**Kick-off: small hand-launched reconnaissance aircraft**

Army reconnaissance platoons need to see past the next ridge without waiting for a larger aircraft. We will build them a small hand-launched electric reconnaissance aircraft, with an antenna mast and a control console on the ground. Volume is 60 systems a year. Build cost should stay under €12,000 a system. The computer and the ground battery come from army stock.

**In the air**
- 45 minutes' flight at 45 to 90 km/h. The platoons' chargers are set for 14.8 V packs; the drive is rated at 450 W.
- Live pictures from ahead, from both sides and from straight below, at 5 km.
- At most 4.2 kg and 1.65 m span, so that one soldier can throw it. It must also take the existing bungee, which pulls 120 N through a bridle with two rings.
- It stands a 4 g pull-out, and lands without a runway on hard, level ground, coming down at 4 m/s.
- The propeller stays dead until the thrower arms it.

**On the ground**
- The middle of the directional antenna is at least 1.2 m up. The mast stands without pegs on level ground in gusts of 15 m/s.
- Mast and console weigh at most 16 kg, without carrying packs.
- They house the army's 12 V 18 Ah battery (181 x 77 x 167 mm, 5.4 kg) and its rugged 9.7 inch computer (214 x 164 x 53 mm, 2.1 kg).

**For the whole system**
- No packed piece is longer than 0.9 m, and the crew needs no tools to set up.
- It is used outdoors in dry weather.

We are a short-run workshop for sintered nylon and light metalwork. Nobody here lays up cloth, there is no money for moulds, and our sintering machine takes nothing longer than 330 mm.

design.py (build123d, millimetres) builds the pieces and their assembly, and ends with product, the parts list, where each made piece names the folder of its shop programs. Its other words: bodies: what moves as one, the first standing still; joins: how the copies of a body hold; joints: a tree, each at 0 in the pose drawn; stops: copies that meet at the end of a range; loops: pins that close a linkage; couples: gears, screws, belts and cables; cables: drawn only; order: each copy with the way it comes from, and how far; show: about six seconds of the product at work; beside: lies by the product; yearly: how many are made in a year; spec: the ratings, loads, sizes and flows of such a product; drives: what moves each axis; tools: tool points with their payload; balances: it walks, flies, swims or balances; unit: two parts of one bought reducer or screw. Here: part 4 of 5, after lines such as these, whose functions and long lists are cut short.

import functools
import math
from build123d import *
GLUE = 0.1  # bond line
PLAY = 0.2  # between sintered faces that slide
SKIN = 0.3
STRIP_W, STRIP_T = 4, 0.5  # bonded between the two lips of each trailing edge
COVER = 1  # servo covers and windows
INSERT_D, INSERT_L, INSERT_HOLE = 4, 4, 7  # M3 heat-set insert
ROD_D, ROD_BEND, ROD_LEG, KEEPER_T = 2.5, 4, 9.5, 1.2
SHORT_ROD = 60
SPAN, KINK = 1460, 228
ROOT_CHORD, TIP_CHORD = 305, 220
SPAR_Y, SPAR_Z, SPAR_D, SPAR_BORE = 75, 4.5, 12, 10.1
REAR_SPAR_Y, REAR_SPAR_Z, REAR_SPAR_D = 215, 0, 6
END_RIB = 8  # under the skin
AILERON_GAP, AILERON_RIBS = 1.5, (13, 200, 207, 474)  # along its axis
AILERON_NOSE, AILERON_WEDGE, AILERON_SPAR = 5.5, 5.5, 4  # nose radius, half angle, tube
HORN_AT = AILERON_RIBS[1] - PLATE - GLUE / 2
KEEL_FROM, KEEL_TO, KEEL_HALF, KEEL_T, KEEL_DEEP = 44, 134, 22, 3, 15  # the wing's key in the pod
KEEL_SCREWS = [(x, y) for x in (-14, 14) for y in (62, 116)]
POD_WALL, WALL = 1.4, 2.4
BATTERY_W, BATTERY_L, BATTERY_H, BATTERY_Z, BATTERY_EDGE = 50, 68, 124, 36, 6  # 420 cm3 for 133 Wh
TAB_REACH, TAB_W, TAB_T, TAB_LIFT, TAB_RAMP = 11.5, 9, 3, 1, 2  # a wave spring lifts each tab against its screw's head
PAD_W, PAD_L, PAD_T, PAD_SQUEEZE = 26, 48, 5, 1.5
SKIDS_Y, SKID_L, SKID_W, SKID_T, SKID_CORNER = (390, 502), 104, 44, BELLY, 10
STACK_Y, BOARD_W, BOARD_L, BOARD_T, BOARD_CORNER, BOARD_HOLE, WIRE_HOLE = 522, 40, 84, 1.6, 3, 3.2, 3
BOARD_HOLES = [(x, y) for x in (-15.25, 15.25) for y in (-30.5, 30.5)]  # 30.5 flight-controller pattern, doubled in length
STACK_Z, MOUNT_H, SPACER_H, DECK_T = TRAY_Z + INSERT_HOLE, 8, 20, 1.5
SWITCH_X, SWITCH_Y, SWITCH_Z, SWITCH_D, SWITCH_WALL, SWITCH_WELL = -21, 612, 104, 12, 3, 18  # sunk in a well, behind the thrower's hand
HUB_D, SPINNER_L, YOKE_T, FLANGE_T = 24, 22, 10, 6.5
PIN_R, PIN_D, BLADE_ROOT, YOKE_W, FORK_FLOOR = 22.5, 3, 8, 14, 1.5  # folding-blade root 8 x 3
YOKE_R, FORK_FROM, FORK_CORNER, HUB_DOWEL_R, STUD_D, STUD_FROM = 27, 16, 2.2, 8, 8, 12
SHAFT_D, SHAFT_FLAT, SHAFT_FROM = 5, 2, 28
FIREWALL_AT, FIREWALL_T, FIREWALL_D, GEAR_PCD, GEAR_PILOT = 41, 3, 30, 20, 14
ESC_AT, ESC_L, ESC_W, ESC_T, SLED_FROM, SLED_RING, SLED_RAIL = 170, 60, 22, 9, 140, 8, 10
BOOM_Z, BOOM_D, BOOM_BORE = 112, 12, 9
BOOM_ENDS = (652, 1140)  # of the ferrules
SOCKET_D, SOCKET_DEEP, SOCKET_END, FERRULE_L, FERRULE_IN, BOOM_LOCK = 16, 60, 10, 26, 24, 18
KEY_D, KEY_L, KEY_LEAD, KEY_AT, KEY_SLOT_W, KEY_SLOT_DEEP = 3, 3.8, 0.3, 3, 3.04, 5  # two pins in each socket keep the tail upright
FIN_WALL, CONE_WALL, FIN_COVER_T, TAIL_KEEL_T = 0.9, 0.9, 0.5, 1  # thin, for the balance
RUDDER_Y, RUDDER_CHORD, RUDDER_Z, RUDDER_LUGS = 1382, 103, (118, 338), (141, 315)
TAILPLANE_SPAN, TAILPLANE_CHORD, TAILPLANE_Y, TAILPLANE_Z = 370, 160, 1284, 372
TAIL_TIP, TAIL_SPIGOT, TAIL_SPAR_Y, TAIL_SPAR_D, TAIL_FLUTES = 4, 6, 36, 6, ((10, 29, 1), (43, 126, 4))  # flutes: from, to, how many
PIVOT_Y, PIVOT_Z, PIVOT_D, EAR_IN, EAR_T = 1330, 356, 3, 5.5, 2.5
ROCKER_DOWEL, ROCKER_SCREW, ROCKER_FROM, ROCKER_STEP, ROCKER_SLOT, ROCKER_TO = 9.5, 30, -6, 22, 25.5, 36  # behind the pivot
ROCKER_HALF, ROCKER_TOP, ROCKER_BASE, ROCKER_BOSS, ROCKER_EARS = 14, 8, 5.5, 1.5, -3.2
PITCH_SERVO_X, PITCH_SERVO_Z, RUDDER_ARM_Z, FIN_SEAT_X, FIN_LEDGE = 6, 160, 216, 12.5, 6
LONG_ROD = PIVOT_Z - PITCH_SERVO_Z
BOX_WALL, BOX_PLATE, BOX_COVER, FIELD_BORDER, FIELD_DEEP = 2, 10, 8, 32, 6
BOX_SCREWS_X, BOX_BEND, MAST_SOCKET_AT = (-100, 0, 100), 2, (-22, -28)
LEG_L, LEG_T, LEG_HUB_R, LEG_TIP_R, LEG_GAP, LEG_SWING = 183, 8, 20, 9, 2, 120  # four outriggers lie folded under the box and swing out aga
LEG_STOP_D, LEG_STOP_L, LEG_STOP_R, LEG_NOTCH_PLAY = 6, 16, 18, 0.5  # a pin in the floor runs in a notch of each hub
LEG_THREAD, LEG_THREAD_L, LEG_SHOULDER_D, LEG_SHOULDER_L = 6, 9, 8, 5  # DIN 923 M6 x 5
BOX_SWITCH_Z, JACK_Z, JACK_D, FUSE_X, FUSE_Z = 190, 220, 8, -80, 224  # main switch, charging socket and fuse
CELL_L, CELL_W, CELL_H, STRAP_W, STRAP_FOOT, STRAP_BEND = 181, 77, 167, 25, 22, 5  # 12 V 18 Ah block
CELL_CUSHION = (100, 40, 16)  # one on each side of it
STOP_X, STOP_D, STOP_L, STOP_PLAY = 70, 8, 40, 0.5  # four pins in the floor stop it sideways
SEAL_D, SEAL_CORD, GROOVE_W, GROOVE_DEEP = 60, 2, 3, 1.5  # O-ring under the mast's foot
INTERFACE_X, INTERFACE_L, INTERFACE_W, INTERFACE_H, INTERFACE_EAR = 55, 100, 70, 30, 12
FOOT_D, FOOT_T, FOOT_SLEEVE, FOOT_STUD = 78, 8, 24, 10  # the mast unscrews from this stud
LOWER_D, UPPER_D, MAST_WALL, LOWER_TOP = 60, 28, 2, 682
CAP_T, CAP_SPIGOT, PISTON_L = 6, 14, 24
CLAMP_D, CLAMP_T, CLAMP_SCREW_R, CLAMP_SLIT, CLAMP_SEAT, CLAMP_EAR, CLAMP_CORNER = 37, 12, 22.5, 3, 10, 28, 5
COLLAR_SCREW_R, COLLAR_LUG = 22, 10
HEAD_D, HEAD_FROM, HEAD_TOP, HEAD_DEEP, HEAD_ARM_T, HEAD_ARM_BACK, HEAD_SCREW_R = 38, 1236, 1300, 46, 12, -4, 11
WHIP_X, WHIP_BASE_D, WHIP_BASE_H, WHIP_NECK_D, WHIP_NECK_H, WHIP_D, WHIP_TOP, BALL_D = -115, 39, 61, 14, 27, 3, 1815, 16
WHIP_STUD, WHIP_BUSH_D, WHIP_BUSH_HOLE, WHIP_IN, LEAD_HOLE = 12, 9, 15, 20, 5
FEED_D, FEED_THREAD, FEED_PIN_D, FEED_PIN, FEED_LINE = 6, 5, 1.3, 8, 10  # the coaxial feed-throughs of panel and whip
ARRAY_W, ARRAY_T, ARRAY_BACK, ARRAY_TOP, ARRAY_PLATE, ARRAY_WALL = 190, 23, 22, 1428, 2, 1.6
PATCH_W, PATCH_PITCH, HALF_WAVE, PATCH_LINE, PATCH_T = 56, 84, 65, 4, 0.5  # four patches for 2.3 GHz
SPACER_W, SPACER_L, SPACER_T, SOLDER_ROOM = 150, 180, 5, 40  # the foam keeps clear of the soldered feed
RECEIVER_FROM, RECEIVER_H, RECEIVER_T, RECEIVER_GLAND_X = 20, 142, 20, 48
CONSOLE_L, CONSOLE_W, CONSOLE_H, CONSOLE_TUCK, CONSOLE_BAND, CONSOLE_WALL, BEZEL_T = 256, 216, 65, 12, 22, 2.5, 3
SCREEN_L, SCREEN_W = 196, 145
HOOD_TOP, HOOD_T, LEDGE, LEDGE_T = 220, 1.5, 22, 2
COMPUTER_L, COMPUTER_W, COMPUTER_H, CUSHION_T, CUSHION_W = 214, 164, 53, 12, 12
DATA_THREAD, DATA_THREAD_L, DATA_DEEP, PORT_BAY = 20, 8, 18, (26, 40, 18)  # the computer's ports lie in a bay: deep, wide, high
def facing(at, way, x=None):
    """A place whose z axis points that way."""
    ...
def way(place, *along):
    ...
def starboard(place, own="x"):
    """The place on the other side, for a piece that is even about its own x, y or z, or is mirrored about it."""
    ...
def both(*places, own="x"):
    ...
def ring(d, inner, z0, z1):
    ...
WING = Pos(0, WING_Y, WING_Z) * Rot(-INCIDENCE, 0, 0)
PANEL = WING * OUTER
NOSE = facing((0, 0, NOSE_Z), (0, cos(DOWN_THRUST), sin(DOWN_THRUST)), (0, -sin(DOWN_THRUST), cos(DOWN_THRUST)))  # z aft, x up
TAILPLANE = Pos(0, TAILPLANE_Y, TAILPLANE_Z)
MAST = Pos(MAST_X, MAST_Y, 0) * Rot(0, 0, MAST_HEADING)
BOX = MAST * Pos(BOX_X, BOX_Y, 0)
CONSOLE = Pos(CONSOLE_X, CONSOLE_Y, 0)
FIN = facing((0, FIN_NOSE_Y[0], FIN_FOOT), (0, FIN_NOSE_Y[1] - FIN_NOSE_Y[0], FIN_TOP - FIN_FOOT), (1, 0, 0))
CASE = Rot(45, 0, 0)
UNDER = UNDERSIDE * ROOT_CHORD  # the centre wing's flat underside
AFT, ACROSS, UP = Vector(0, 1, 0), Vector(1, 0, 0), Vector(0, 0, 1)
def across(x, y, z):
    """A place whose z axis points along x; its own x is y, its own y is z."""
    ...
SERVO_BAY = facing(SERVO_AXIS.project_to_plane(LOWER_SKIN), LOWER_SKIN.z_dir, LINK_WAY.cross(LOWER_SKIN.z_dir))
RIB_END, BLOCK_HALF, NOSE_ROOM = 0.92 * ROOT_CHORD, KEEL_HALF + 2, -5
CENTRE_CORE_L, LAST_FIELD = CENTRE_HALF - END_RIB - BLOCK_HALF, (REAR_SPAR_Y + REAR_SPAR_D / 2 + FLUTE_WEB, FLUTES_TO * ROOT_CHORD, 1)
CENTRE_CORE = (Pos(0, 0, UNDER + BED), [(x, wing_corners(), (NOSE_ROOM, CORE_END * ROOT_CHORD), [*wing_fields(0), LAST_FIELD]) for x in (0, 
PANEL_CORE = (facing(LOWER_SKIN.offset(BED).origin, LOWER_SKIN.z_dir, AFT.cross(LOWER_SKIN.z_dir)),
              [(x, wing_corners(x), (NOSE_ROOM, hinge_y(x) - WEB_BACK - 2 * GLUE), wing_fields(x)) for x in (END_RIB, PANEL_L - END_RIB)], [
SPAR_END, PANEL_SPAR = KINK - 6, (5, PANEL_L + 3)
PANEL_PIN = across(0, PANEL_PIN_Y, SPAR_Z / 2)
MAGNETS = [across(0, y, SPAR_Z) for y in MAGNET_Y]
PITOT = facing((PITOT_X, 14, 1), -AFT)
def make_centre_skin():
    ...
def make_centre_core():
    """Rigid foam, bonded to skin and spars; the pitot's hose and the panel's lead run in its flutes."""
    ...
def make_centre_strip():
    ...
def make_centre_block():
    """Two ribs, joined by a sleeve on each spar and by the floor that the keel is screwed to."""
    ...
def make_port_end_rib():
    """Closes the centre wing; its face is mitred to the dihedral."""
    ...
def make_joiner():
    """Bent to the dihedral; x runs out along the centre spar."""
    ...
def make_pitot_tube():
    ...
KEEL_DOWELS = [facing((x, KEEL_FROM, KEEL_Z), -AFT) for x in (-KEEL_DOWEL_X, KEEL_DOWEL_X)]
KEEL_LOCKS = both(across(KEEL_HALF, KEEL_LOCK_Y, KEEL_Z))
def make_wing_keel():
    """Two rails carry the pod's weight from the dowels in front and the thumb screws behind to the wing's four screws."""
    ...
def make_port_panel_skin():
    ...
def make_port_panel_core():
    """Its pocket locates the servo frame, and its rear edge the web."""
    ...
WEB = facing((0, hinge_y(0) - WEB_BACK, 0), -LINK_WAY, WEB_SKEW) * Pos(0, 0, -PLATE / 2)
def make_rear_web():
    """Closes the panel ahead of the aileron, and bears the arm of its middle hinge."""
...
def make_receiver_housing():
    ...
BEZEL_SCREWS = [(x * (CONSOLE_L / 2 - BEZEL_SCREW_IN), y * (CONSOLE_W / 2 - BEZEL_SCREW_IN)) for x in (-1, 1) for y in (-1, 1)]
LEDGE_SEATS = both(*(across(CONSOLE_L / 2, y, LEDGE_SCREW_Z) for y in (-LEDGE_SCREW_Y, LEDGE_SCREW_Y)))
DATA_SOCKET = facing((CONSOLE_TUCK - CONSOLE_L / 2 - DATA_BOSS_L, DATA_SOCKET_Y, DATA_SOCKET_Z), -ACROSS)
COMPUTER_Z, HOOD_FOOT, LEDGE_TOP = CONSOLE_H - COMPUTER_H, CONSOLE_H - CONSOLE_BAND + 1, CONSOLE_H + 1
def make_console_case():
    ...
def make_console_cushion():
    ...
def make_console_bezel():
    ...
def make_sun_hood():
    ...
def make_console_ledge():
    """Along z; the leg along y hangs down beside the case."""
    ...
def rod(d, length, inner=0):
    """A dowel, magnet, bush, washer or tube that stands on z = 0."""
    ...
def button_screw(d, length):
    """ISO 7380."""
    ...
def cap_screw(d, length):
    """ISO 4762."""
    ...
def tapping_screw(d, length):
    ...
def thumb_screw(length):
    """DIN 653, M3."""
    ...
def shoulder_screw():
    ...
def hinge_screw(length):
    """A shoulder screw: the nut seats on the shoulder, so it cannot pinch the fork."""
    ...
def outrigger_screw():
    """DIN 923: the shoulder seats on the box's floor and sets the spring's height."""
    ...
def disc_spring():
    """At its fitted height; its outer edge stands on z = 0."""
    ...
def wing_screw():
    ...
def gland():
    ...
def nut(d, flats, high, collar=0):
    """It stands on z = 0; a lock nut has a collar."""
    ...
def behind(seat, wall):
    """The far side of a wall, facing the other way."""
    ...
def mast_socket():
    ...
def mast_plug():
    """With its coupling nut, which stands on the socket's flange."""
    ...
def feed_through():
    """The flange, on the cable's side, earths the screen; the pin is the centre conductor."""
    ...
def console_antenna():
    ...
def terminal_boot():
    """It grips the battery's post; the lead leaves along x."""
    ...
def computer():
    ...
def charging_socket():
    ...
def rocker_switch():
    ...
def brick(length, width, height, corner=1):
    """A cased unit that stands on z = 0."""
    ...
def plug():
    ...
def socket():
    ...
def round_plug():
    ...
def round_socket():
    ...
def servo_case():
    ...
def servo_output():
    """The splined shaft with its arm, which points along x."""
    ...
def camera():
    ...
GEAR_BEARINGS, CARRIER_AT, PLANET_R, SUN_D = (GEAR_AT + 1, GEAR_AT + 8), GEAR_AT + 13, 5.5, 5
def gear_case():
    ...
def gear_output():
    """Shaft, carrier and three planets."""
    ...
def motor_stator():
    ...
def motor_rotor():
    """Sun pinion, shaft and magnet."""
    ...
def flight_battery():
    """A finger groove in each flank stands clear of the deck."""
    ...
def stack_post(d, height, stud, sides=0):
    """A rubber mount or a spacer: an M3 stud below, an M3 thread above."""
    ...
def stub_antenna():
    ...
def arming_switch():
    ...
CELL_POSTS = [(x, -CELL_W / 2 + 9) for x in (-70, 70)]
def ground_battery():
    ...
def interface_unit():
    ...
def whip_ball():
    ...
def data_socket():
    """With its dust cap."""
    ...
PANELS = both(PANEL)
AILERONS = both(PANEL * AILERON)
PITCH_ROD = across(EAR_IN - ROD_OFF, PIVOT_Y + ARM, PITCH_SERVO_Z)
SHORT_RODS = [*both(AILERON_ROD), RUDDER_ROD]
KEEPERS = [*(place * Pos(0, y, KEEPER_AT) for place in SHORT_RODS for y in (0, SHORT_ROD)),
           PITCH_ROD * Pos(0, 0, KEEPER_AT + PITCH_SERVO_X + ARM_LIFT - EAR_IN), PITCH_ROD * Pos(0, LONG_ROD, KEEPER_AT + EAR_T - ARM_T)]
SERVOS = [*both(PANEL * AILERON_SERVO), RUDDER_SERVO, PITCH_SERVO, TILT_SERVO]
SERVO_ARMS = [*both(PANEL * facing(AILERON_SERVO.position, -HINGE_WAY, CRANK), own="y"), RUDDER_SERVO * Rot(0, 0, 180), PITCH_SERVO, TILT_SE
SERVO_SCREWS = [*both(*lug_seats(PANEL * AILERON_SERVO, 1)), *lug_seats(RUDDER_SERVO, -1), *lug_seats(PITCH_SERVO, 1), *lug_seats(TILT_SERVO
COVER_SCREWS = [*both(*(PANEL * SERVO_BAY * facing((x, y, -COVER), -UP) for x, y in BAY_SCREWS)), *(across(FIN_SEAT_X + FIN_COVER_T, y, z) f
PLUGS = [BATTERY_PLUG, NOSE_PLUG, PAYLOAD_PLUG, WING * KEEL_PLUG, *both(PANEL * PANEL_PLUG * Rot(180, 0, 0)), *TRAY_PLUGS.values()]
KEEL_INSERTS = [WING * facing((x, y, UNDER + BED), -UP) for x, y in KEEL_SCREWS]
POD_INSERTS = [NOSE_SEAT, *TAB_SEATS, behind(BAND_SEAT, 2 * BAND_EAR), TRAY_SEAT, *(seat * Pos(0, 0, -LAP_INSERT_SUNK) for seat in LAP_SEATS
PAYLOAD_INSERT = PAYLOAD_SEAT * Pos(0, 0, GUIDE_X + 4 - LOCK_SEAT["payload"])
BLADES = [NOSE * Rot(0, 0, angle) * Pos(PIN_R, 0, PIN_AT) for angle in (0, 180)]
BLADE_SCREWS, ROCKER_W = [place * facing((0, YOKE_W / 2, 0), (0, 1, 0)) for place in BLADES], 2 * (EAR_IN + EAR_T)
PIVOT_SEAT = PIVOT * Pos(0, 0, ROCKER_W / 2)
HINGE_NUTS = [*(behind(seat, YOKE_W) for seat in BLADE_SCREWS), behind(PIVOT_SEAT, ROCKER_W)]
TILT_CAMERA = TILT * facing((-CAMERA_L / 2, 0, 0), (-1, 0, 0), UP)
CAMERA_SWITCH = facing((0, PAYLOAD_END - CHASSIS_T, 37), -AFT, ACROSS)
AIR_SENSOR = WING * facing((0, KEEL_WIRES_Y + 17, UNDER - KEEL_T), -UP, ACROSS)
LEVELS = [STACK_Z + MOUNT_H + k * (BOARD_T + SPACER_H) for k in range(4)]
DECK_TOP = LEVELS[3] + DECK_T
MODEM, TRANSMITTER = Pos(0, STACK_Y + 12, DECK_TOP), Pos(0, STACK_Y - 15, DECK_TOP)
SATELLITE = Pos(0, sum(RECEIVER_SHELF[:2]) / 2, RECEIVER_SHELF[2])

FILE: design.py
TAIL_SEAT = TAILPLANE * Pos(0, TAIL_SCREW, TAIL_FLAT)
COLLAR = MAST * Pos(0, 0, CAP_TOP)
OUTRIGGERS = [BOX * place for place in LEGS]
CELL = BOX * Pos(0, INSIDE_MIDDLE, FLOOR_TOP)
CELL_CUSHIONS = [BOX * facing((0, y, FLOOR_TOP + CELL_H / 2), (0, side, 0), ACROSS) * Pos(0, 0, CELL_CUSHION[2] / 2) for y, side in zip(INSIDE_Y, (1, -1))]
FUSE = BOX * facing((FUSE_X, INSIDE_Y[0], FUSE_Z), AFT, ACROSS)
INTERFACE = BOX * facing((INTERFACE_X, INSIDE_MIDDLE, LID_UNDER), -UP, ACROSS)
RECEIVER = ARRAY * facing(((RECEIVER_FROM + ARRAY_W / 2) / 2 + 4, -28, 0), -UP, ACROSS)
BOOTS = [CELL * Pos(x, y, CELL_H) * Rot(0, 0, 0 if x < 0 else 180) for x, y in CELL_POSTS]
GLAND, MAST_SOCKET = ARRAY * HOUSING_GLAND, BOX * Pos(*MAST_SOCKET_AT, LID_FLOOR)
FEEDS = [ARRAY * facing((*LEAD_THROUGH, 0), -UP), MAST * facing((WHIP_X, 0, HEAD_TOP), -UP)]
DATA_SOCKETS = [(CONSOLE * DATA_SOCKET, CONSOLE_WALL), (BOX * LINK_SEAT, BOX_WALL)]
KEYS = [place * seat * Pos(0, 0, -KEY_L - GLUE) for place in SOCKETS for seat in KEY_SEATS]
WALL_SEATS, COVER_SEATS = ([BOX * seat for z in BOX_SCREWS_Z for seat in edge_seats(z, (BOX_WALL, BOX_COVER))[k:k + 3]] for k in (0, 3))
ARM_SEATS = [*(MAST * Pos(x, y, WHIP_FOOT) for x, y in HEAD_SCREWS), *(MAST * facing((WHIP_X + x, y, HEAD_TOP), -UP) for x, y in HEAD_SCREWS)]

if __name__ == "__main__":
    centre_core, tail_core, joiner, insert, magnet = make_centre_core(), make_tailplane_core(), make_joiner(), ring(INSERT_D, 3, -INSERT_L, 0), rod(10, 3)
    aileron_ribs = [make_aileron_rib_a(), make_aileron_rib_b(), make_aileron_rib_c()]
    rear_web, servo_cover, horn, short_rod, tail_tip = make_rear_web(), make_servo_cover(), make_aileron_horn(), make_short_pushrod(), make_tailplane_tip()
    turn_tab, pad, skid, blade, port_window = make_turn_tab(), make_battery_pad(), make_skid(), folding_blade(), make_port_window()
    boom_socket, ferrule, ledge = make_boom_socket(), make_boom_ferrule(), make_console_ledge()
    panel_spar, axle = rod(SPAR_D, PANEL_SPAR[1] - PANEL_SPAR[0], SPAR_BORE), rod(AILERON_SPAR, AXLE[1] - AXLE[0], 2.5)
    case, output, eye, male, female = servo_case(), servo_output(), camera(), plug(), socket()
    small_screw, m3x8, m4x10, m4x16, m4x20 = tapping_screw(2.2, 6.5), button_screw(3, 8), button_screw(4, 10), button_screw(4, 16), button_screw(4, 20)
    outrigger, outrigger_washer = make_outrigger(), make_outrigger_washer()
    assembly = Compound(children=[
        Location() * make_pod(),  # Pod-1
        Location() * make_pod_tail(),  # Pod tail-1
        Location() * make_hatch(),  # Hatch-1
        *[place * turn_tab for place in (seat * Pos(0, 0, TAB_LIFT + TAB_T / 2) for seat in TAB_SEATS)],  # Turn tab
        *[seat * rod(8, TAB_LIFT, 4.3) for seat in TAB_SEATS],  # Wave spring
        *[seat * shoulder_screw() for seat in TAB_SEATS],  # Shoulder screw
        *[seat * insert for seat in POD_INSERTS],  # Pod insert
        *[seat * m3x8 for seat in LAP_SEATS],  # Lap screw
        *[Pos(0, y, SKID_T / 2) * skid for y in SKIDS_Y],  # Skid
        HOOK * make_bungee_hook(),  # Bungee hook-1
        BATTERY_PLUG * flight_battery(),  # Flight battery-1
        *[place * Pos(0, 0, PAD_T / 2) * pad for place in (BATTERY_PLUG * Pos(0, 0, BATTERY_H), CELL * Pos(0, 0, CELL_H) * Rot(0, 0, 90))],  # Battery pad
        *[place * male for place in PLUGS],  # Plug
        *[place * female for place in PLUGS[1:]],  # Socket
        SWITCH_SEAT * arming_switch(),  # Arming switch-1
        behind(SWITCH_SEAT, SWITCH_WALL) * nut(SWITCH_D, 14, 2),  # Switch nut-1
        STUB_SEAT * stub_antenna(),  # Stub antenna-1
        Location() * make_avionics_tray(),  # Avionics tray-1
        TRAY_SEAT * Pos(0, 0, WALL) * m3x8,  # Tray screw-1
        *[seat * insert for seat in STACK],  # Tray insert
        *[place * stack_post(8, MOUNT_H, 5) for place in STACK],  # Rubber mount
        *[Pos(x, STACK_Y + y, z + BOARD_T) * stack_post(5, SPACER_H, 6, 6) for z in LEVELS[:3] for x, y in BOARD_HOLES],  # Spacer
        Pos(0, STACK_Y, LEVELS[0]) * make_power_board(),  # Power board-1
        Pos(0, STACK_Y, LEVELS[1]) * make_servo_board(),  # Servo board-1
        Pos(0, STACK_Y, LEVELS[2]) * make_autopilot_board(),  # Autopilot board-1
        Pos(0, STACK_Y, LEVELS[3]) * make_radio_deck(),  # Radio deck-1
        *[Pos(x, STACK_Y + y, DECK_TOP) * button_screw(3, 6) for x, y in BOARD_HOLES],  # Deck screw
        MODEM * brick(34, 28, 9),  # Modem-1
        TRANSMITTER * brick(34, 20, 9),  # Video transmitter-1
        SATELLITE * brick(25, 25, 9),  # Satellite receiver-1
        # nose
        NOSE * make_motor_tube(),  # Motor tube-1
        NOSE * make_firewall(),  # Firewall-1
        NOSE * gear_case(),  # Gear case-1
        NOSE * gear_output(),  # Gear output-1
        *[NOSE * Pos(0, 0, at) * rod(13, 4, 7.7) for at in GEAR_BEARINGS],  # Gear bearing outer ring
        *[NOSE * Pos(0, 0, at) * rod(7.6, 4, SHAFT_D) for at in GEAR_BEARINGS],  # Gear bearing inner ring
        NOSE * motor_stator(),  # Motor stator-1
        NOSE * motor_rotor(),  # Motor rotor-1
        *[NOSE * facing((x, y, FIREWALL_AT), -UP) * m3x8 for x, y in GEAR_SCREWS],  # Gear screw
        NOSE * Pos(0, 0, ESC_AT) * brick(ESC_W, ESC_T, ESC_L),  # Motor controller-1
        NOSE * make_controller_sled(),  # Controller sled-1
        *[NOSE * seat * small_screw for seat in SLED_SEATS],  # Sled screw
        NOSE * make_propeller_adapter(),  # Propeller adapter-1
        NOSE * facing((0, SHAFT_FLAT + 8, SET_SCREW_AT), (0, 1, 0)) * ring(4, 0, -8, 0),  # Set screw-1
        NOSE * Pos(0, -HUB_DOWEL_R, YOKE_TO - HUB_DOWEL_IN) * rod(2, 10),  # Hub dowel-1
        NOSE * make_yoke(),  # Yoke-1
        *[place * blade for place in BLADES],  # Blade
        *[seat * hinge_screw(YOKE_W) for seat in BLADE_SCREWS],  # Blade screw
        *[seat * nut(2, 4, 1.6, 0.6) for seat in HINGE_NUTS],  # Hinge nut
        NOSE * make_spinner(),  # Spinner-1
        # payload
        Location() * make_payload_chassis(),  # Payload chassis-1
        Location() * make_payload_shell(),  # Payload shell-1
        *[seat * small_screw for seat in SHELL_SCREWS],  # Shell screw
        PAYLOAD_INSERT * insert,  # Payload insert-1
        TILT * make_chin_window(),  # Chin window-1
        *[port * Pos(0, 0, -COVER / 2) * port_window for port in PORTS],  # Port window
        *[place * eye for place in (*EYES, TILT_CAMERA)],  # Camera
        TILT * make_camera_cradle(),  # Camera cradle-1
        TILT * Pos(0, 0, POST_X - 5.5) * rod(10, 4, 5.3),  # Tilt bearing outer ring-1
        TILT * Pos(0, 0, POST_X - 5.5) * rod(5.2, 4, 3),  # Tilt bearing inner ring-1
        TILT * Pos(0, 0, POST_X - 7) * rod(3, 10),  # Tilt axle-1
        CAMERA_SWITCH * brick(24, 14, 5),  # Camera switch-1
        # centre wing
        WING * make_centre_skin(),  # Centre skin-1
        WING * make_centre_block(),  # Centre block-1
        *[WING * Pos(x, 0) * CENTRE_CORE[0] * centre_core for x in (BLOCK_HALF, -BLOCK_HALF - CENTRE_CORE_L)],  # Centre core
        WING * Pos(0, ROOT_CHORD - STRIP_W / 2, UNDER + SKIN + (STRIP_T + GLUE) / 2) * make_centre_strip(),  # Centre strip-1
        WING * across(-SPAR_END, SPAR_Y, SPAR_Z) * rod(SPAR_D, 2 * SPAR_END, SPAR_BORE),  # Centre spar-1
        WING * across(-SPAR_END, REAR_SPAR_Y, REAR_SPAR_Z) * rod(REAR_SPAR_D, 2 * SPAR_END, 4),  # Rear spar-1
        WING * make_port_end_rib(),  # Port end rib-1
        WING * make_starboard_end_rib(),  # Starboard end rib-1
        *[place * joiner for place in both(WING * Pos(KINK, SPAR_Y, SPAR_Z), own="y")],  # Joiner
        *[place * magnet for place in both(*(PANEL * place * Pos(0, 0, z) for z in (-3, 0) for place in MAGNETS))],  # Magnet
        WING * PITOT * make_pitot_tube(),  # Pitot tube-1
        AIR_SENSOR * brick(18, 12, 7),  # Airspeed sensor-1
        WING * make_wing_keel(),  # Wing keel-1
        *[place * insert for place in (*KEEL_INSERTS, *(WING * lock for lock in KEEL_LOCKS))],  # Wing insert
        *[WING * facing((x, y, UNDER - KEEL_T), -UP) * m3x8 for x, y in KEEL_SCREWS],  # Keel screw
        *[WING * place * Pos(0, 0, -8) * rod(4, 16) for place in KEEL_DOWELS],  # Keel dowel
        # outer panels
        PANELS[0] * make_port_panel_skin(),  # Port panel skin-1
        PANELS[1] * make_starboard_panel_skin(),  # Starboard panel skin-1
        PANELS[0] * make_port_root_rib(),  # Port root rib-1
        PANELS[1] * make_starboard_root_rib(),  # Starboard root rib-1
        PANELS[0] * make_port_wing_tip(),  # Port wing tip-1
        PANELS[1] * make_starboard_wing_tip(),  # Starboard wing tip-1
        PANEL * PANEL_CORE[0] * make_port_panel_core(),  # Port panel core-1
        starboard(PANEL * PANEL_CORE[0]) * make_starboard_panel_core(),  # Starboard panel core-1
        *[place * panel_spar for place in both(PANEL * across(PANEL_SPAR[0], SPAR_Y, SPAR_Z))],  # Panel spar
        *[place * rear_web for place in both(PANEL * WEB, own="z")],  # Rear web
        *[place * rod(4, 20) for place in both(PANEL * PANEL_PIN * Pos(0, 0, END_RIB - 20))],  # Panel pin
        PANEL * SERVO_BAY * make_port_servo_frame(),  # Port servo frame-1
        starboard(PANEL * SERVO_BAY) * make_starboard_servo_frame(),  # Starboard servo frame-1
        *[place * servo_cover for place in both(PANEL * SERVO_BAY * Pos(0, 0, -COVER / 2), own="z")],  # Servo cover
        AILERONS[0] * make_port_aileron_skin(),  # Port aileron skin-1
        AILERONS[1] * make_starboard_aileron_skin(),  # Starboard aileron skin-1
        *[place * aileron_ribs[0] for place in both(AILERONS[0] * across(AILERON_RIBS[0], 0, 0), own="z")],  # Aileron rib A
        *[place * aileron_ribs[1] for place in both(*(AILERONS[0] * across(x, 0, 0) for x in AILERON_RIBS[1:3]), own="z")],  # Aileron rib B

        *[place * aileron_ribs[2] for place in both(AILERONS[0] * across(AILERON_RIBS[3], 0, 0), own="z")],  # Aileron rib C
        AILERONS[0] * INNER_AILERON_CORE[0] * make_port_inner_aileron_core(),  # Port inner aileron core-1
        starboard(AILERONS[0] * INNER_AILERON_CORE[0]) * make_starboard_inner_aileron_core(),  # Starboard inner aileron core-1
        AILERONS[0] * OUTER_AILERON_CORE[0] * make_port_outer_aileron_core(),  # Port outer aileron core-1
        starboard(AILERONS[0] * OUTER_AILERON_CORE[0]) * make_starboard_outer_aileron_core(),  # Starboard outer aileron core-1
        *[place * make_aileron_strip() for place in both(AILERONS[0] * AILERON_STRIP)],  # Aileron strip
        *[place * horn for place in both(AILERONS[0] * across(HORN_AT, 0, 0), own="z")],  # Aileron horn
        *[place * axle for place in both(PANEL * SPAR_LINE * Pos(0, 0, AXLE[0]))],  # Aileron axle
        # servos of both ailerons, rudder, tailplane and camera
        *[place * case for place in SERVOS],  # Servo case
        *[place * output for place in SERVO_ARMS],  # Servo arm
        *[place * small_screw for place in SERVO_SCREWS],  # Servo screw
        *[place * small_screw for place in COVER_SCREWS],  # Cover screw
        *[place * short_rod for place in SHORT_RODS],  # Short pushrod
        PITCH_ROD * make_long_pushrod(),  # Long pushrod-1
        *[place * rod(5, KEEPER_T, ROD_D - 0.08) for place in KEEPERS],  # Rod keeper
        # boom and tail
        SOCKETS[0] * Pos(0, 0, FERRULE_L) * rod(BOOM_D, BOOM_ENDS[1] - BOOM_ENDS[0] - 2 * FERRULE_L, BOOM_BORE),  # Boom-1
        *[place * boom_socket for place in SOCKETS],  # Boom socket
        *[place * ferrule for place in SOCKETS],  # Boom ferrule
        *[place * make_boom_key() for place in KEYS],  # Boom key
        *[place * round_plug() for place in SOCKETS],  # Round plug
        *[place * round_socket() for place in SOCKETS],  # Round socket
        Location() * make_tail_cone(),  # Tail cone-1
        across(0, 0, 0) * make_tail_keel(),  # Tail keel-1
        FIN * make_fin(),  # Fin-1
        across(FIN_SEAT_X + FIN_COVER_T / 2, 0, 0) * make_fin_cover(),  # Fin cover-1
        Pos(0, RUDDER_Y) * make_rudder(),  # Rudder-1
        *[Pos(0, RUDDER_Y) * seat * Pos(0, 0, -RUDDER_PIN_L) * rod(RUDDER_PIN_D, RUDDER_PIN_L) for seat in RUDDER_ENDS],  # Rudder pin
        Pos(0, PIVOT_Y, PIVOT_Z) * make_rocker(),  # Rocker-1
        *[place * rod(BUSH_D, BUSH_L, PIVOT_D + 0.05) for place in both(PIVOT * Pos(0, 0, EAR_IN - PLAY - BUSH_L))],  # Pivot bush
        PIVOT_SEAT * hinge_screw(ROCKER_W),  # Pivot screw-1
        Pos(0, PIVOT_Y + ROCKER_DOWEL, PIVOT_Z + ROCKER_BASE) * rod(3, 8),  # Rocker dowel-1
        TAILPLANE * make_tailplane_skin(),  # Tailplane skin-1
        TAILPLANE * make_tailplane_block(),  # Tailplane block-1
        *[TAILPLANE * Pos(x, 0) * TAIL_CORE[0] * tail_core for x in (ROCKER_HALF, -ROCKER_HALF - TAIL_CORE_L)],  # Tailplane core
        TAILPLANE * Pos(0, TAILPLANE_CHORD - STRIP_W / 2) * make_tailplane_strip(),  # Tailplane strip-1
        *[place * tail_tip for place in (TAILPLANE, TAILPLANE * Rot(0, 180, 0))],  # Tailplane tip
        TAILPLANE * across(-TAIL_SPAR_HALF, TAIL_SPAR_Y, 0) * rod(TAIL_SPAR_D, 2 * TAIL_SPAR_HALF, 4),  # Tailplane spar-1
        *[seat * thumb_screw(12) for seat in (NOSE_SEAT, PAYLOAD_SEAT, BOOM_SEATS[1], BAND_SEAT)],  # Short thumb screw
        *[seat * thumb_screw(16) for seat in (*WING_SEATS, BOOM_SEATS[0])],  # Thumb screw
        TAIL_SEAT * thumb_screw(20),  # Long thumb screw-1
        # base box
        BOX * Pos(0, 0, FLOOR_Z) * make_box_floor(),  # Box floor-1
        *[BOX * place * Pos(0, 0, FLOOR_TOP - LEG_STOP_L) * rod(LEG_STOP_D, LEG_STOP_L) for place in LEG_STOPS],  # Outrigger stop
        *[place * Pos(0, 0, LEG_T) * outrigger_washer for place in OUTRIGGERS],  # Outrigger washer
        *[place * outrigger for place in OUTRIGGERS],  # Outrigger
        *[place * facing((0, 0, LEG_WELL_DEEP), -UP) * disc_spring() for place in OUTRIGGERS],  # Disc spring
        *[place * facing((0, 0, FLOOR_Z), -UP) * outrigger_screw() for place in OUTRIGGERS],  # Outrigger screw
        BOX * make_box_wall(),  # Box wall-1
        BOX * facing((0, INSIDE_Y[1], SIDE_MIDDLE), AFT, ACROSS) * make_box_cover(),  # Box cover-1
        BOX * make_box_lid(),  # Box lid-1
        *[seat * m4x10 for seat in WALL_SEATS],  # Wall screw
        *[seat * m4x16 for seat in COVER_SEATS],  # Box cover screw
        CELL * ground_battery(),  # Ground battery-1
        *[place * terminal_boot() for place in BOOTS],  # Terminal boot
        *[BOX * Pos(x, y, FLOOR_Z) * rod(STOP_D, STOP_L) for x, y in CELL_STOPS],  # Battery stop
        CELL * make_battery_strap(),  # Battery strap-1
        *[BOX * Pos(x, y, FLOOR_TOP + BOX_WALL) * m4x10 for x, y in STRAP_SCREWS],  # Strap screw
        INTERFACE * interface_unit(),  # Interface unit-1
        *[BOX * facing((x, y, LID_UNDER - 4), -UP) * m4x10 for x, y in INTERFACE_SCREWS],  # Interface screw
        BOX * BOX_SWITCH * rocker_switch(),  # Main switch-1
        BOX * JACK * charging_socket(),  # Charging socket-1
        behind(BOX * JACK, BOX_WALL) * nut(JACK_D, 11, 2),  # Charging socket nut-1
        FUSE * brick(30, 16, 14, 2),  # Fuse holder-1
        *[place * make_cell_cushion() for place in CELL_CUSHIONS],  # Cell cushion
        BOX * ANTENNA_SEAT * console_antenna(),  # Console antenna-1
        behind(BOX * ANTENNA_SEAT, BOX_WALL) * nut(JACK_D, 11, 2),  # Antenna nut-1
        MAST_SOCKET * mast_socket(),  # Mast socket-1
        MAST_SOCKET * mast_plug(),  # Mast plug-1
        GLAND * gland(),  # Cable gland-1
        behind(GLAND, GLAND_WALL) * nut(12, 15, 3),  # Gland nut-1
        # mast
        MAST * Pos(0, 0, LID_FLOOR) * make_mast_foot(),  # Mast foot-1
        MAST * Pos(0, 0, LID_FLOOR - GROOVE_DEEP + SEAL_CORD / 2) * Torus((SEAL_D + SEAL_CORD) / 2, SEAL_CORD / 2),  # Foot seal-1
        MAST * facing((0, 0, LID_UNDER), -UP) * cap_screw(FOOT_STUD, 30),  # Foot stud-1
        MAST * make_lower_tube(),  # Lower tube-1
        MAST * Pos(0, 0, LOWER_TOP) * make_mast_cap(),  # Mast cap-1
        COLLAR * make_mast_collar(),  # Mast collar-1
        COLLAR * Pos(-COLLAR_SCREW_R, 0, CLAMP_T) * m4x20,  # Collar screw-1
        COLLAR * facing((CLAMP_SCREW_R, CLAMP_SEAT, CLAMP_T / 2), AFT, ACROSS) * wing_screw(),  # Wing screw-1
        MAST * make_upper_tube(),  # Upper tube-1
        MAST * Pos(0, 0, UPPER_FROM) * make_mast_piston(),  # Mast piston-1
        MAST * across(-PISTON_PIN_L / 2, 0, UPPER_FROM + PISTON_L / 2) * rod(PISTON_PIN_D, PISTON_PIN_L),  # Piston pin-1
        MAST * Pos(0, 0, HEAD_FROM) * make_head_socket(),  # Head socket-1
        MAST * Pos(0, 0, HEAD_TOP) * make_head_arm(),  # Head arm-1
        *[seat * m4x20 for seat in ARM_SEATS],  # Arm screw
        MAST * Pos(WHIP_X, 0, WHIP_FOOT) * make_whip_base(),  # Whip base-1
        MAST * Pos(WHIP_X, 0, WHIP_NECK) * ring(WHIP_BUSH_D, STUD_D, -WHIP_STUD, 0),  # Whip bush-1
        MAST * Pos(WHIP_X, 0, WHIP_NECK) * make_whip_ferrule(),  # Whip ferrule-1
        MAST * Pos(WHIP_X, 0, 0) * make_whip(),  # Whip-1
        MAST * Pos(WHIP_X, 0, WHIP_ENDS[1]) * whip_ball(),  # Whip ball-1
        ARRAY * Pos(0, 0, ARRAY_PLATE / 2) * make_array_plate(),  # Array plate-1
        *[ARRAY * Pos(x, y, ARRAY_PLATE) * m4x10 for x, y in ARM_SCREWS],  # Array screw
        ARRAY * Pos(0, 0, ARRAY_PLATE + SPACER_T / 2) * make_array_spacer(),  # Array spacer-1
        ARRAY * Pos(0, 0, ARRAY_PLATE + SPACER_T + PATCH_T / 2) * make_array_patches(),  # Array patches-1
        *[place * feed_through() for place in FEEDS],  # Feed-through
        behind(FEEDS[0], ARRAY_PLATE) * nut(FEED_D, 8, 2),  # Feed-through nut-1
        ARRAY * make_radome(),  # Radome-1
        RECEIVER * brick(48, 80, 13, 2),  # Receiver-1
        ARRAY * make_receiver_housing(),  # Receiver housing-1
        *[ARRAY * facing((x, y, -z), -UP) * tapping_screw(2.9, 9.5) for places, z in ((RADOME_SCREWS, 0), (HOUSING_SCREWS, ARRAY_WALL)) for x, y in places],  # Radome screw
        # console
        CONSOLE * CASE * make_console_case(),  # Console case-1
        *[CONSOLE * seat * ring(5, 4, -6, 0) for seat in (*(Pos(x, y, CONSOLE_H) for x, y in BEZEL_SCREWS), *LEDGE_SEATS)],  # Console insert
        CONSOLE * Pos(0, 0, CONSOLE_WALL + CUSHION_T / 2) * make_console_cushion(),  # Console cushion-1
        CONSOLE * Pos(0, 0, COMPUTER_Z) * computer(),  # Computer-1
        CONSOLE * Pos(0, 0, CONSOLE_H) * brick(SCREEN_L - 1, SCREEN_W - 1, 1, 2),  # Screen-1
        CONSOLE * Pos(0, 0, CONSOLE_H + BEZEL_T / 2) * make_console_bezel(),  # Console bezel-1
        *[CONSOLE * Pos(x, y, CONSOLE_H + BEZEL_T) * m4x10 for x, y in BEZEL_SCREWS],  # Bezel screw
        CONSOLE * make_sun_hood(),  # Sun hood-1
        *[CONSOLE * place * ledge for place in both(facing((CONSOLE_L / 2 + HOOD_T, 0, LEDGE_TOP), AFT, ACROSS), own="z")],  # Console ledge
        *[CONSOLE * seat * Pos(0, 0, HOOD_T + LEDGE_T) * m4x10 for seat in LEDGE_SEATS],  # Ledge screw
        *[seat * data_socket() for seat, _ in DATA_SOCKETS],  # Data socket
        *[behind(seat, wall) * nut(DATA_THREAD, 24, 3) for seat, wall in DATA_SOCKETS],  # Data socket nut
    ])


# ================================================================ product
def xyz(v):
    return [round(c, 4) for c in Vector(v)]


def n(name, *numbers):
    """Those copies of a piece."""
    return [f"{name}-{k}" for k in numbers or (1,)]


def run(name, first, last):
    return n(name, *range(first, last + 1))


def ones(*names):
    return [f"{name}-1" for name in names]


def made(material, finish, *names, **more):
    return {name: {"folder": name.lower().replace(" ", "_"), "material": material, "finish": finish, **more} for name in names}


def bought(what, *names, **more):
    return {name: {"bought": what, **more} for name in names}


def thread(male, d, z0, z1, x=0, y=0, pitch=None):
    return {"male": male, "d": d, "pitch": pitch or {2: 0.4, 3: 0.5, 5: 0.8, 6: 1, 8: 1.25, 12: 1.5}[d], "from": [x, y, z0], "to": [x, y, z1]}


def join(how, these, those):
    return [[a, b, how] for a in these for b in those]


def pairs(how, these, those):
    return [[a, b, how] for a, b in zip(these, those)]


def put(names, source=None, travel=40):
    return {"put": names} if source is None else {"put": names, "from": xyz(source), "travel": travel}


def put_on(names, places, travel=30):
    """Each along the z axis of its own place."""
    return [put([name], way(place, 0, 0, 1), travel) for name, place in zip(names, places)]


def steer(names, *moves):
    return {"put": names, "path": [xyz(move) for move in moves]}


def group(name, *steps):
    return {"group": name, "steps": list(steps)}


def hinge(name, on, moves, place, limits=None, **more):
    return {"name": name, "type": "hinge", "on": on, "moves": moves, "at": xyz(place.position), "axis": xyz(way(place, 0, 0, 1)), **({"range": limits} if limits else {}), **more}


SIDES = ("Port", "Starboard")
HANDED = lambda *names: [f"{side} {name}" for name in names for side in SIDES]
GREY, GREY_PAINT, BLACK, OLIVE = "#b4b8c4 plastic", "#b4b8c4 paint", "black plastic", "#565a4e paint"
DRIVE = "brushless motor 28 mm 14.8 V 450 W 2800 rpm/V, vented, with fan and planetary gearbox 4.4:1"
SERVO = "wing servo 24 x 10 x 15, 6 V 1.2 A, metal gears, 0.5 N m"
CARBON = {"material": "carbon fibre", "finish": "#26272a plastic"}

PIECES = {
    **made("PA12", GREY_PAINT, "Pod", "Pod tail", "Hatch", "Payload shell", "Tail cone", "Fin", "Rudder", "Tailplane tip", "Radome", "Receiver housing", *HANDED("end rib", "root rib", "wing tip")),
    **made("PA12", "white plastic", "Centre block", "Wing keel", "Tailplane block", "Controller sled", "Avionics tray", *HANDED("servo frame")),
    **made("PA12", "black paint", "Payload chassis", "Camera cradle"),
    **made("PA12", "#3a3a2a paint", "Console case"),
    **made("PC", GREY, "Centre skin", "Tailplane skin", "Servo cover", "Fin cover", "Tail keel", *HANDED("panel skin", "aileron skin")),
    **made("PC", "clear", "Chin window", "Port window"),
    **made("PC", GREY, "Rear web", "Aileron horn", "Centre strip", "Aileron strip", "Tailplane strip", *(f"Aileron rib {k}" for k in "ABC")),
    **made("foam", "white plastic", "Centre core", "Tailplane core", *HANDED("panel core", "inner aileron core", "outer aileron core")),
    **made("acetal (POM)", GREY, "Turn tab"),
    **made("acetal (POM)", "white plastic", "Mast piston"),
    **made("acetal (POM)", "#55555a plastic", "Whip base"),
    **made("foam", "#8d919b plastic", "Skid", "Battery pad", "Cell cushion", "Array spacer", "Console cushion"),
    **made("FR4", "green plastic", "Power board", "Servo board", "Autopilot board"),
    **made("stainless steel 304", "stainless steel", "Short pushrod", "Long pushrod", "Boom key"),
    **made("stainless spring steel 301", "black paint", "Whip"),
    **made("alloy steel 42CrMo4", "nickel", "Joiner"),
    **made("brass C260", "brass", "Pitot tube", "Array patches"),
    **made("brass C360", "black paint", "Whip ferrule", threads=[thread(True, STUD_D, -WHIP_STUD, -STUD_RELIEF)]),
    **made("aluminium 6061-T6", GREY_PAINT, "Motor tube", "Firewall", "Head arm", "Console ledge"),
    **made("brass C360", GREY_PAINT, "Spinner", threads=[thread(False, STUD_D, SPINNER_L, SPINNER_L - SPINNER_THREAD)]),
    **made("aluminium 6061-T6", "aluminium", "Propeller adapter", threads=[thread(True, STUD_D, STUD_FROM, SPINNER_L + 1)]),
    **made("aluminium 6061-T6", "aluminium", "Bungee hook", "Yoke", "Rocker", "Boom socket", "Boom ferrule", "Box floor", "Mast foot", "Mast cap", "Mast collar"),
    **made("aluminium 6061-T6", "#1c1c1e anodised", "Upper tube", "Head socket"),
    **made("aluminium 6061-T6", "#5d6663 paint", "Lower tube"),
    **made("aluminium 6061-T6", "#8f9188 paint", "Box lid"),
    **made("aluminium 6061-T6", OLIVE, "Box cover"),
    **made("aluminium 6061-T6", "#565a4e anodised", "Outrigger"),
    **made("acetal (POM)", BLACK, "Outrigger washer"),
    **made("aluminium 5052-H32", OLIVE, "Box wall"),
    **made("aluminium 5052-H32", "#3a3826 paint", "Sun hood"),
    **made("aluminium 5052-H32", GREY_PAINT, "Array plate", "Console bezel"),
    **made("aluminium 5052-H32", "black paint", "Battery strap"),
    **made("aluminium 5052-H32", "#1c1c1e anodised", "Radio deck"),
    **bought("wrapped carbon tube 12 x 10.1, for a 10 mm joiner, cut to 444", "Centre spar", grams=24, **CARBON),
    **bought("wrapped carbon tube 12 x 10.1, for a 10 mm joiner, cut to 482", "Panel spar", grams=26, **CARBON),
    **bought("carbon tube 6 x 4, cut to 444", "Rear spar", grams=11, **CARBON),
    **bought("carbon tube 6 x 4, cut to 366", "Tailplane spar", grams=9, **CARBON),
    **bought("carbon tube 4 x 2.5, cut to 493", "Aileron axle", grams=6, **CARBON),
    **bought("wrapped carbon tube 12 x 9, ground outside, cut to 436", "Boom", grams=33, **CARBON),
    **bought("folding propeller blade 10.5 x 8 inch, root 8 x 3", "Blade", material="PA6-GF30", finish="#1c1c20 plastic", grams=9),
    **bought(DRIVE, "Gear case", material="steel", finish="blackened steel", grams=36, threads=[thread(False, 3, GEAR_AT, GEAR_AT + 6, x, y) for x, y in GEAR_SCREWS]),
    **bought(DRIVE, "Gear output", material="steel", finish="steel", grams=14),
    **bought(DRIVE, "Gear bearing outer ring", material="steel", finish="steel", grams=1.7),
    **bought(DRIVE, "Gear bearing inner ring", material="steel", finish="steel", grams=0.7),
    **bought(DRIVE, "Motor stator", material="steel", finish="blackened steel", grams=125),
    **bought(DRIVE, "Motor rotor", material="steel", finish="steel", grams=42),
    **bought("brushless motor controller 50 A, 4 cells, with brake, potted", "Motor controller", finish="blue plastic", grams=38),
    **bought(SERVO, "Servo case", material="aluminium", finish="#7a2a22 anodised", grams=11),
    **bought(SERVO, "Servo arm", material="PA6-GF30", finish=BLACK, grams=1),
    **bought("hard-case lithium-polymer battery pack 14.8 V 9 Ah, finger grips, two-pole socket, with protection, fuse and thermistor", "Flight battery", finish="#30343c plastic", grams=850),
    **bought("blind-mate plug 16 x 8, with two 40 A and two signal contacts, or ten 3 A contacts", "Plug", material="PA6", finish="yellow plastic", grams=3),
    **bought("blind-mate socket 16 x 8, with two 40 A and two signal contacts, or ten 3 A contacts", "Socket", material="PA6", finish="yellow plastic", grams=3),
    **bought("round plug 8 mm, 4 concentric contacts 3 A", "Round plug", material="PA6", finish=BLACK, grams=1),
    **bought("round socket 8 mm, 4 concentric contacts 3 A", "Round socket", material="PA6", finish=BLACK, grams=1),
    **bought("latching push switch 12 mm, 24 V 2 A, IP67", "Arming switch", material="PA6", finish="#8d919b plastic", grams=5, threads=[thread(True, SWITCH_D, 0, -10, pitch=0.75)]),
    **bought("panel nut M12 x 0.75, 14 across flats", "Switch nut", material="brass", finish="nickel", grams=1, threads=[thread(False, SWITCH_D, 0, 2, pitch=0.75)]),
    **bought("bond-on stub antenna, two bands with a lead each", "Stub antenna", material="ABS", finish="#8d919b plastic", grams=5),
    **bought("data modem 5 V 1 W", "Modem", material="aluminium", finish="aluminium", grams=16),
    **bought("video transmitter 2.3 GHz 12 V 3 W", "Video transmitter", material="aluminium", finish="aluminium", grams=14),
    **bought("satellite receiver with compass, 5 V", "Satellite receiver", finish="#c8b48c plastic", grams=14),
    **bought("digital airspeed sensor, 5 V, I2C", "Airspeed sensor", finish=BLACK, grams=3),
    **bought("board camera 19 x 19, 12 V 1 W", "Camera", finish=BLACK, grams=10),
    **bought("video multiplexer for four cameras, 12 V", "Camera switch", finish="green plastic", grams=4),
    **bought("rubber mount 8 x 8, M3 male and female", "Rubber mount", finish="black rubber", grams=1.5, threads=[thread(True, 3, 0, -5), thread(False, 3, MOUNT_H, MOUNT_H - 5.5)]),
    **bought("nylon spacer M3 x 20, male and female", "Spacer", material="PA6", finish=BLACK, grams=0.5, threads=[thread(True, 3, 0, -6), thread(False, 3, SPACER_H, SPACER_H - 5.5)]),
    **bought("wave spring washer 4.3 x 8, free height 1.8, 45 N at 1.0", "Wave spring", material="stainless spring steel", finish="stainless steel", grams=0.05),
    **bought("gland lock nut M12 x 1.5, 15 across flats", "Gland nut", material="brass", finish="nickel", grams=2, threads=[thread(False, 12, 0, 3)]),
    **bought("coaxial feed-through 50 ohm, M6, with solder pin", "Feed-through", material="brass", finish="nickel", grams=3, threads=[thread(True, FEED_D, 0, -FEED_THREAD)]),
    **bought("panel nut M6, 8 across flats", "Feed-through nut", material="brass", finish="nickel", grams=0.5, threads=[thread(False, FEED_D, 0, 2)]),
    **bought("sealed puck antenna 2.4 GHz, M8 stud, with lead", "Console antenna", material="ABS", finish=BLACK, grams=20, threads=[thread(True, JACK_D, 0, -10, pitch=0.75)]),
    **bought("M12 panel socket, 8 contacts 2 A, IP67", "Mast socket", material="brass", finish="nickel", grams=15, threads=[thread(True, 12, 0, -10), thread(True, 12, 3, 11, pitch=1)]),
    **bought("M12 cable plug, 8 contacts 2 A, IP67, with coupling nut", "Mast plug", material="PA6", finish=BLACK, grams=15, threads=[thread(False, 12, 3, 11, pitch=1)]),
    **bought("insulating boot for a 10 mm battery post", "Terminal boot", material="rubber", finish="black rubber", grams=3),
    **bought("push-on retaining clip for 2.5 mm rod", "Rod keeper", material="stainless spring steel", finish="stainless steel", grams=0.1),
    **bought("polymer plain bush 3 x 4.5 x 5", "Pivot bush", material="PA6", finish="#d8d0a8 plastic", grams=0.1),
    **bought("shoulder screw M3 with locking patch, shoulder 4 x 4", "Shoulder screw", material="stainless steel", finish="stainless steel", grams=1, threads=[thread(True, 3, 0, -4)]),
    **{name: {"bought": f"shoulder screw M2, shoulder 3 x {length:g}", "material": "steel", "finish": "blackened steel", "grams": 1.2, "threads": [thread(True, 2, -length, -length - 4)]}
       for name, length in (("Blade screw", YOKE_W), ("Pivot screw", ROCKER_W))},
    **{name: {"bought": f"thumb screw DIN 653 M3 x {length} with locking patch", "material": "stainless steel", "finish": "stainless steel", "grams": 3, "threads": [thread(True, 3, 0, -length)]}
       for name, length in (("Short thumb screw", 12), ("Thumb screw", 16), ("Long thumb screw", 20))},
    **bought("shoulder screw DIN 923 M6 with locking patch, shoulder 8 x 5", "Outrigger screw", material="stainless steel", finish="stainless steel", grams=7, threads=[thread(True, LEG_THREAD, 0, -LEG_THREAD_L)]),
    **bought("disc spring washer DIN 2093 23 x 8.2 x 1, free height 1.7, 950 N at 1.3", "Disc spring", material="stainless spring steel", finish="stainless steel", grams=2.8),
    **bought("wing screw M5 x 20 with long neck", "Wing screw", material="stainless steel", finish=BLACK, grams=18, threads=[thread(True, 5, 0, -20)]),
    **bought("sealed lead battery 12 V 18 Ah", "Ground battery", finish="#30343c plastic", grams=5400),
    **bought("blade fuse 5 A in a holder with an adhesive base", "Fuse holder", material="PA6", finish=BLACK, grams=12),
    **bought("charging socket 5.5 x 2.1, M8, with rubber cap", "Charging socket", material="PA6", finish=BLACK, grams=4, threads=[thread(True, JACK_D, 0, -8, pitch=0.75)]),
    **bought("panel nut M8 x 0.75, 11 across flats", "Charging socket nut", "Antenna nut", material="brass", finish="nickel", grams=1, threads=[thread(False, JACK_D, 0, 2, pitch=0.75)]),
    **bought("ground interface unit 12 V 10 W, with console radio and 2 A charge regulator with polarity guard", "Interface unit", material="aluminium", finish="aluminium", grams=260),
    **bought("video receiver with data modem, 12 V 5 W", "Receiver", material="aluminium", finish="aluminium", grams=90),
    **bought("rugged computer 9.7 inch with its own battery, radio and antenna", "Computer", finish="#30343c plastic", grams=2100),
    **bought("rugged computer 9.7 inch with its own battery, radio and antenna", "Screen", material="glass", finish="#7f8c8c plastic", grams=70),
    **bought("round data and charging socket M20 x 1 with dust cap", "Data socket", material="aluminium", finish="#3a3a2a paint", grams=25, threads=[thread(True, DATA_THREAD, 0, -DATA_THREAD_L, pitch=1)]),

    **bought("panel nut M20 x 1, 24 across flats", "Data socket nut", material="brass", finish="nickel", grams=5, threads=[thread(False, DATA_THREAD, 0, 3, pitch=1)]),
    **bought("ball tip 16 mm for a 3 mm whip", "Whip ball", material="ABS", finish=BLACK, grams=2),
    **bought("BEARING 623", "Tilt bearing outer ring", "Tilt bearing inner ring"),
    **bought("INSERT M3x4", "Pod insert", "Tray insert", "Wing insert", "Payload insert"), **bought("INSERT M4x6", "Console insert"), **bought("INSERT M8x12", "Whip bush"),
    **bought("TAPPING 2.2x6.5", "Servo screw", "Cover screw", "Sled screw", "Shell screw"), **bought("TAPPING 2.9x9.5", "Radome screw"),
    **bought("ISO7380 M3x6", "Deck screw"), **bought("ISO7380 M3x8", "Gear screw", "Keel screw", "Lap screw", "Tray screw"), **bought("ISO4762 M10x30", "Foot stud"),
    **bought("ISO7380 M4x10", "Wall screw", "Strap screw", "Interface screw", "Array screw", "Bezel screw", "Ledge screw"),
    **bought("ISO7380 M4x16", "Box cover screw"), **bought("ISO7380 M4x20", "Collar screw", "Arm screw"), **bought("ISO4026 M4x8", "Set screw"),
    **bought("ISO2338 2x10", "Hub dowel"), **bought("ISO2338 3x8", "Rocker dowel"), **bought("ISO2338 3x10", "Tilt axle"), **bought("ISO10511 M2", "Hinge nut"),
    **bought("ORING 60x2", "Foot seal"), **bought("ISO2338 4x16", "Keel dowel"), **bought("ISO2338 4x20", "Panel pin"), **bought("ISO2338 4x50", "Piston pin"),
    **bought("ISO2338 3x30", "Rudder pin"), **bought("ISO2338 8x40", "Battery stop"), **bought("ISO2338 6x16", "Outrigger stop"),
    **bought("MAGNET 10x3", "Magnet"), **bought("GLAND M12", "Cable gland", finish=BLACK), **bought("SWITCH rocker", "Main switch"),
}


def aileron_inside(k):
    """Ribs and cores from the tip to the root; k is 1 to port and 2 to starboard."""
    side = SIDES[k - 1]
    return [*n("Aileron rib C", k), *n(f"{side} outer aileron core"), *n("Aileron rib B", 2 * k, 2 * k - 1), *n(f"{side} inner aileron core"), *n("Aileron rib A", k)]


def panel_joins(k):
    end_rib, root_rib, tip, cover, core, frame, flap = (n(f"{SIDES[k - 1]} {name}") for name in ("end rib", "root rib", "wing tip", "panel skin", "panel core", "servo frame", "aileron skin"))
    magnets = run("Magnet", 4 * k - 3, 4 * k)
    return [*join("glue", end_rib, [*ones("Centre skin", "Centre spar", "Rear spar"), *magnets[:2], *n("Socket", 3 + k)]), *join("glue", n("Joiner", k), n("Centre spar")),
            *join("glue", [*core, *root_rib, *tip], [*cover, *n("Panel spar", k)]), *join("glue", [*n("Rear web", k), *frame], [*cover, *core]), *join("glue", n("Rear web", k), frame),
            *join("glue", root_rib, [*magnets[2:], *n("Panel pin", k), *n("Plug", 4 + k)]), *pairs("magnet", magnets[:2], magnets[2:]), *join("press", tip, n("Aileron axle", k)),
            *join("glue", [*aileron_inside(k), *n("Aileron strip", k)], flap), *join("glue", n("Aileron horn", k), n("Aileron rib B", 2 * k - 1))]


# Plugs, dowels and joiners are bonded while mated with their sockets and panels, so that they line up; the order puts each in alone
# The pod's leads are crimped to their contacts on the bench, threaded through, and clicked into the plugs' shells from behind; the contacts are not drawn
# The set screw, spinner and gear screws take thread-locker, and the pressed dowels and piston pin retaining compound; neither is listed
JOINS = [
    *join("glue", n("Pod"), [*ones("Plug", "Bungee hook", "Stub antenna"), *n("Skid", 1, 2), *n("Socket", 1, 2, 3, 6, 7, 8, 9)]), *join("press", n("Pod"), run("Pod insert", 1, 9)),
    *join("clamp", n("Pod"), n("Motor tube")), *join("glue", n("Avionics tray"), run("Plug", 7, 10)), *join("press", n("Avionics tray"), run("Tray insert", 1, 4)),
    *join("glue", n("Hatch"), n("Battery pad")), *join("glue", n("Radio deck"), ones("Modem", "Video transmitter")), *join("glue", n("Pod tail"), ones("Satellite receiver", "Boom socket")),
    *join("glue", n("Motor tube"), n("Firewall")), *join("glue", n("Controller sled"), [*n("Motor controller"), *n("Plug", 2)]), *join("press", n("Propeller adapter"), n("Hub dowel")),
    *join("glue", n("Payload chassis"), [*ones("Camera switch", "Tilt bearing outer ring"), *n("Camera", 1, 2, 3), *n("Plug", 3)]),
    *join("press", n("Payload chassis"), n("Payload insert")), *join("glue", n("Payload shell"), [*n("Chin window"), *n("Port window", 1, 2, 3)]),
    *join("glue", n("Camera cradle"), [*n("Camera", 4), *n("Servo arm", 5)]), *join("glue", n("Tilt axle"), ones("Camera cradle", "Tilt bearing inner ring")),
    *join("glue", [*n("Centre block"), *n("Centre core", 1, 2)], ones("Centre skin", "Centre spar", "Rear spar")), *join("glue", n("Centre strip"), n("Centre skin")),
    *join("press", n("Centre block"), run("Wing insert", 1, 4)),
    *join("press", n("Wing keel"), n("Wing insert", 5, 6)), *join("glue", n("Wing keel"), [*n("Keel dowel", 1, 2), *n("Plug", 4)]),
    *join("glue", n("Port end rib"), n("Pitot tube")), *join("glue", n("Wing keel"), n("Airspeed sensor")), *panel_joins(1), *panel_joins(2),
    *pairs("clamp", run("Rod keeper", 1, 8), [*n("Short pushrod", 1, 1, 2, 2, 3, 3), *n("Long pushrod", 1, 1)]),
    *join("glue", n("Boom"), n("Boom ferrule", 1, 2)), *pairs("glue", n("Boom ferrule", 1, 2), n("Round plug", 1, 2)), *pairs("glue", n("Boom socket", 1, 2), n("Round socket", 1, 2)),
    *join("glue", n("Tail cone"), [*ones("Tail keel", "Fin"), *n("Boom socket", 2)]), *join("press", n("Fin"), n("Pivot bush", 1, 2)),
    *join("press", n("Rocker"), n("Rocker dowel")), *join("press", n("Rudder"), n("Rudder pin", 1, 2)), *pairs("press", n("Boom socket", 1, 1, 2, 2), run("Boom key", 1, 4)),
    *join("glue", [*n("Tailplane block"), *n("Tailplane core", 1, 2), *n("Tailplane tip", 1, 2)], ones("Tailplane skin", "Tailplane spar")), *join("glue", n("Tailplane strip"), n("Tailplane skin")),
    *join("snap", n("Box wall"), n("Main switch")), *join("glue", n("Battery strap"), n("Battery pad", 2)),
    *join("press", n("Box floor"), [*run("Battery stop", 1, 4), *run("Outrigger stop", 1, 4)]), *join("press", n("Ground battery"), n("Terminal boot", 1, 2)),
    *join("glue", n("Computer"), n("Screen")),  # they are bought as one unit
    *pairs("glue", ones("Box wall", "Box cover"), n("Cell cushion", 1, 2)), *join("glue", n("Box wall"), n("Fuse holder")),
    *join("glue", n("Lower tube"), ones("Mast foot", "Mast cap")), *join("glue", n("Upper tube"), n("Head socket")), *join("press", n("Piston pin"), ones("Upper tube", "Mast piston")),
    *join("solder", n("Whip"), n("Whip ferrule")), *join("glue", n("Whip"), n("Whip ball")), *join("press", n("Whip base"), n("Whip bush")),
    *join("glue", n("Array plate"), ones("Array spacer", "Receiver")), *join("glue", n("Array spacer"), n("Array patches")), *join("solder", n("Feed-through"), n("Array patches")),
    *join("press", n("Console case"), run("Console insert", 1, 8)), *join("glue", n("Console case"), n("Console cushion")),
]

MAST_HEAD = [*ones("Upper tube", "Mast piston", "Piston pin", "Head socket", "Head arm", "Whip base", "Whip ferrule", "Whip", "Whip ball", "Array plate", "Array spacer", "Array patches",
                   "Radome", "Receiver", "Receiver housing", "Whip bush", "Feed-through nut", "Cable gland", "Gland nut"),
             *run("Arm screw", 1, 4), *n("Array screw", 1, 2), *run("Radome screw", 1, 6), *n("Feed-through", 1, 2)]
SURFACES = ("port aileron", "starboard aileron", "rudder", "tailplane")
BODIES = {
    "airframe": n("Pod"),  # it also takes the base box, lower mast and console, which are units of their own
    "propeller": [*ones("Gear output", "Propeller adapter", "Set screw", "Hub dowel", "Yoke", "Spinner"), *n("Blade screw", 1, 2), *n("Hinge nut", 1, 2), *n("Gear bearing inner ring", 1, 2)],
    "rotor": n("Motor rotor"), "blade 1": n("Blade", 1), "blade 2": n("Blade", 2),
    "camera": [*ones("Camera cradle", "Tilt axle", "Tilt bearing inner ring"), *n("Camera", 4), *n("Servo arm", 5)],
    **{SURFACES[k - 1]: [*n(f"{SIDES[k - 1]} aileron skin"), *aileron_inside(k), *n("Aileron horn", k), *n("Aileron strip", k)] for k in (1, 2)},
    "rudder": [*n("Rudder"), *n("Rudder pin", 1, 2)],
    "tailplane": [*ones("Rocker", "Pivot screw", "Rocker dowel", "Tailplane skin", "Tailplane block", "Tailplane spar", "Tailplane strip", "Long thumb screw"), *n("Hinge nut", 3),
                  *n("Tailplane core", 1, 2), *n("Tailplane tip", 1, 2)],
    **{f"{name} servo": n("Servo arm", k) for k, name in enumerate(SURFACES, 1)},
    **{f"{name} rod": [wire, *n("Rod keeper", 2 * k - 1, 2 * k)] for k, (name, wire) in enumerate(zip(SURFACES, [*n("Short pushrod", 1, 2, 3), *n("Long pushrod")]), 1)},
    "front tab": n("Turn tab", 1), "rear tab": n("Turn tab", 2), "hatch": ones("Hatch", "Battery pad"), "battery": n("Flight battery"), "mast head": MAST_HEAD,
    **{f"outrigger {k}": n("Outrigger", k) for k, _ in enumerate(OUTRIGGERS, 1)},
}

BLADE_FOLD = 90
SURFACE_AXES = [*both(PANEL * SPAR_LINE * Pos(0, 0, HORN_AT), own="z"), Pos(0, RUDDER_Y, RUDDER_ARM_Z), PIVOT]  # a positive angle lifts the trailing edge
SURFACE_RANGES = [[-20, 20], [-20, 20], [-25, 25], [-15, 45]]
RODS = [*((place, SHORT_ROD) for place in SHORT_RODS), (PITCH_ROD, LONG_ROD)]
TABS_OPEN = {"front tab": 90, "rear tab": 90}
OUTER_OPEN, INNER_OPEN = ({f"outrigger {k}": LEG_SWING for k in pair} for pair in ((1, 2), (3, 4)))
LEG_JOINTS = [*OUTER_OPEN, *INNER_OPEN]
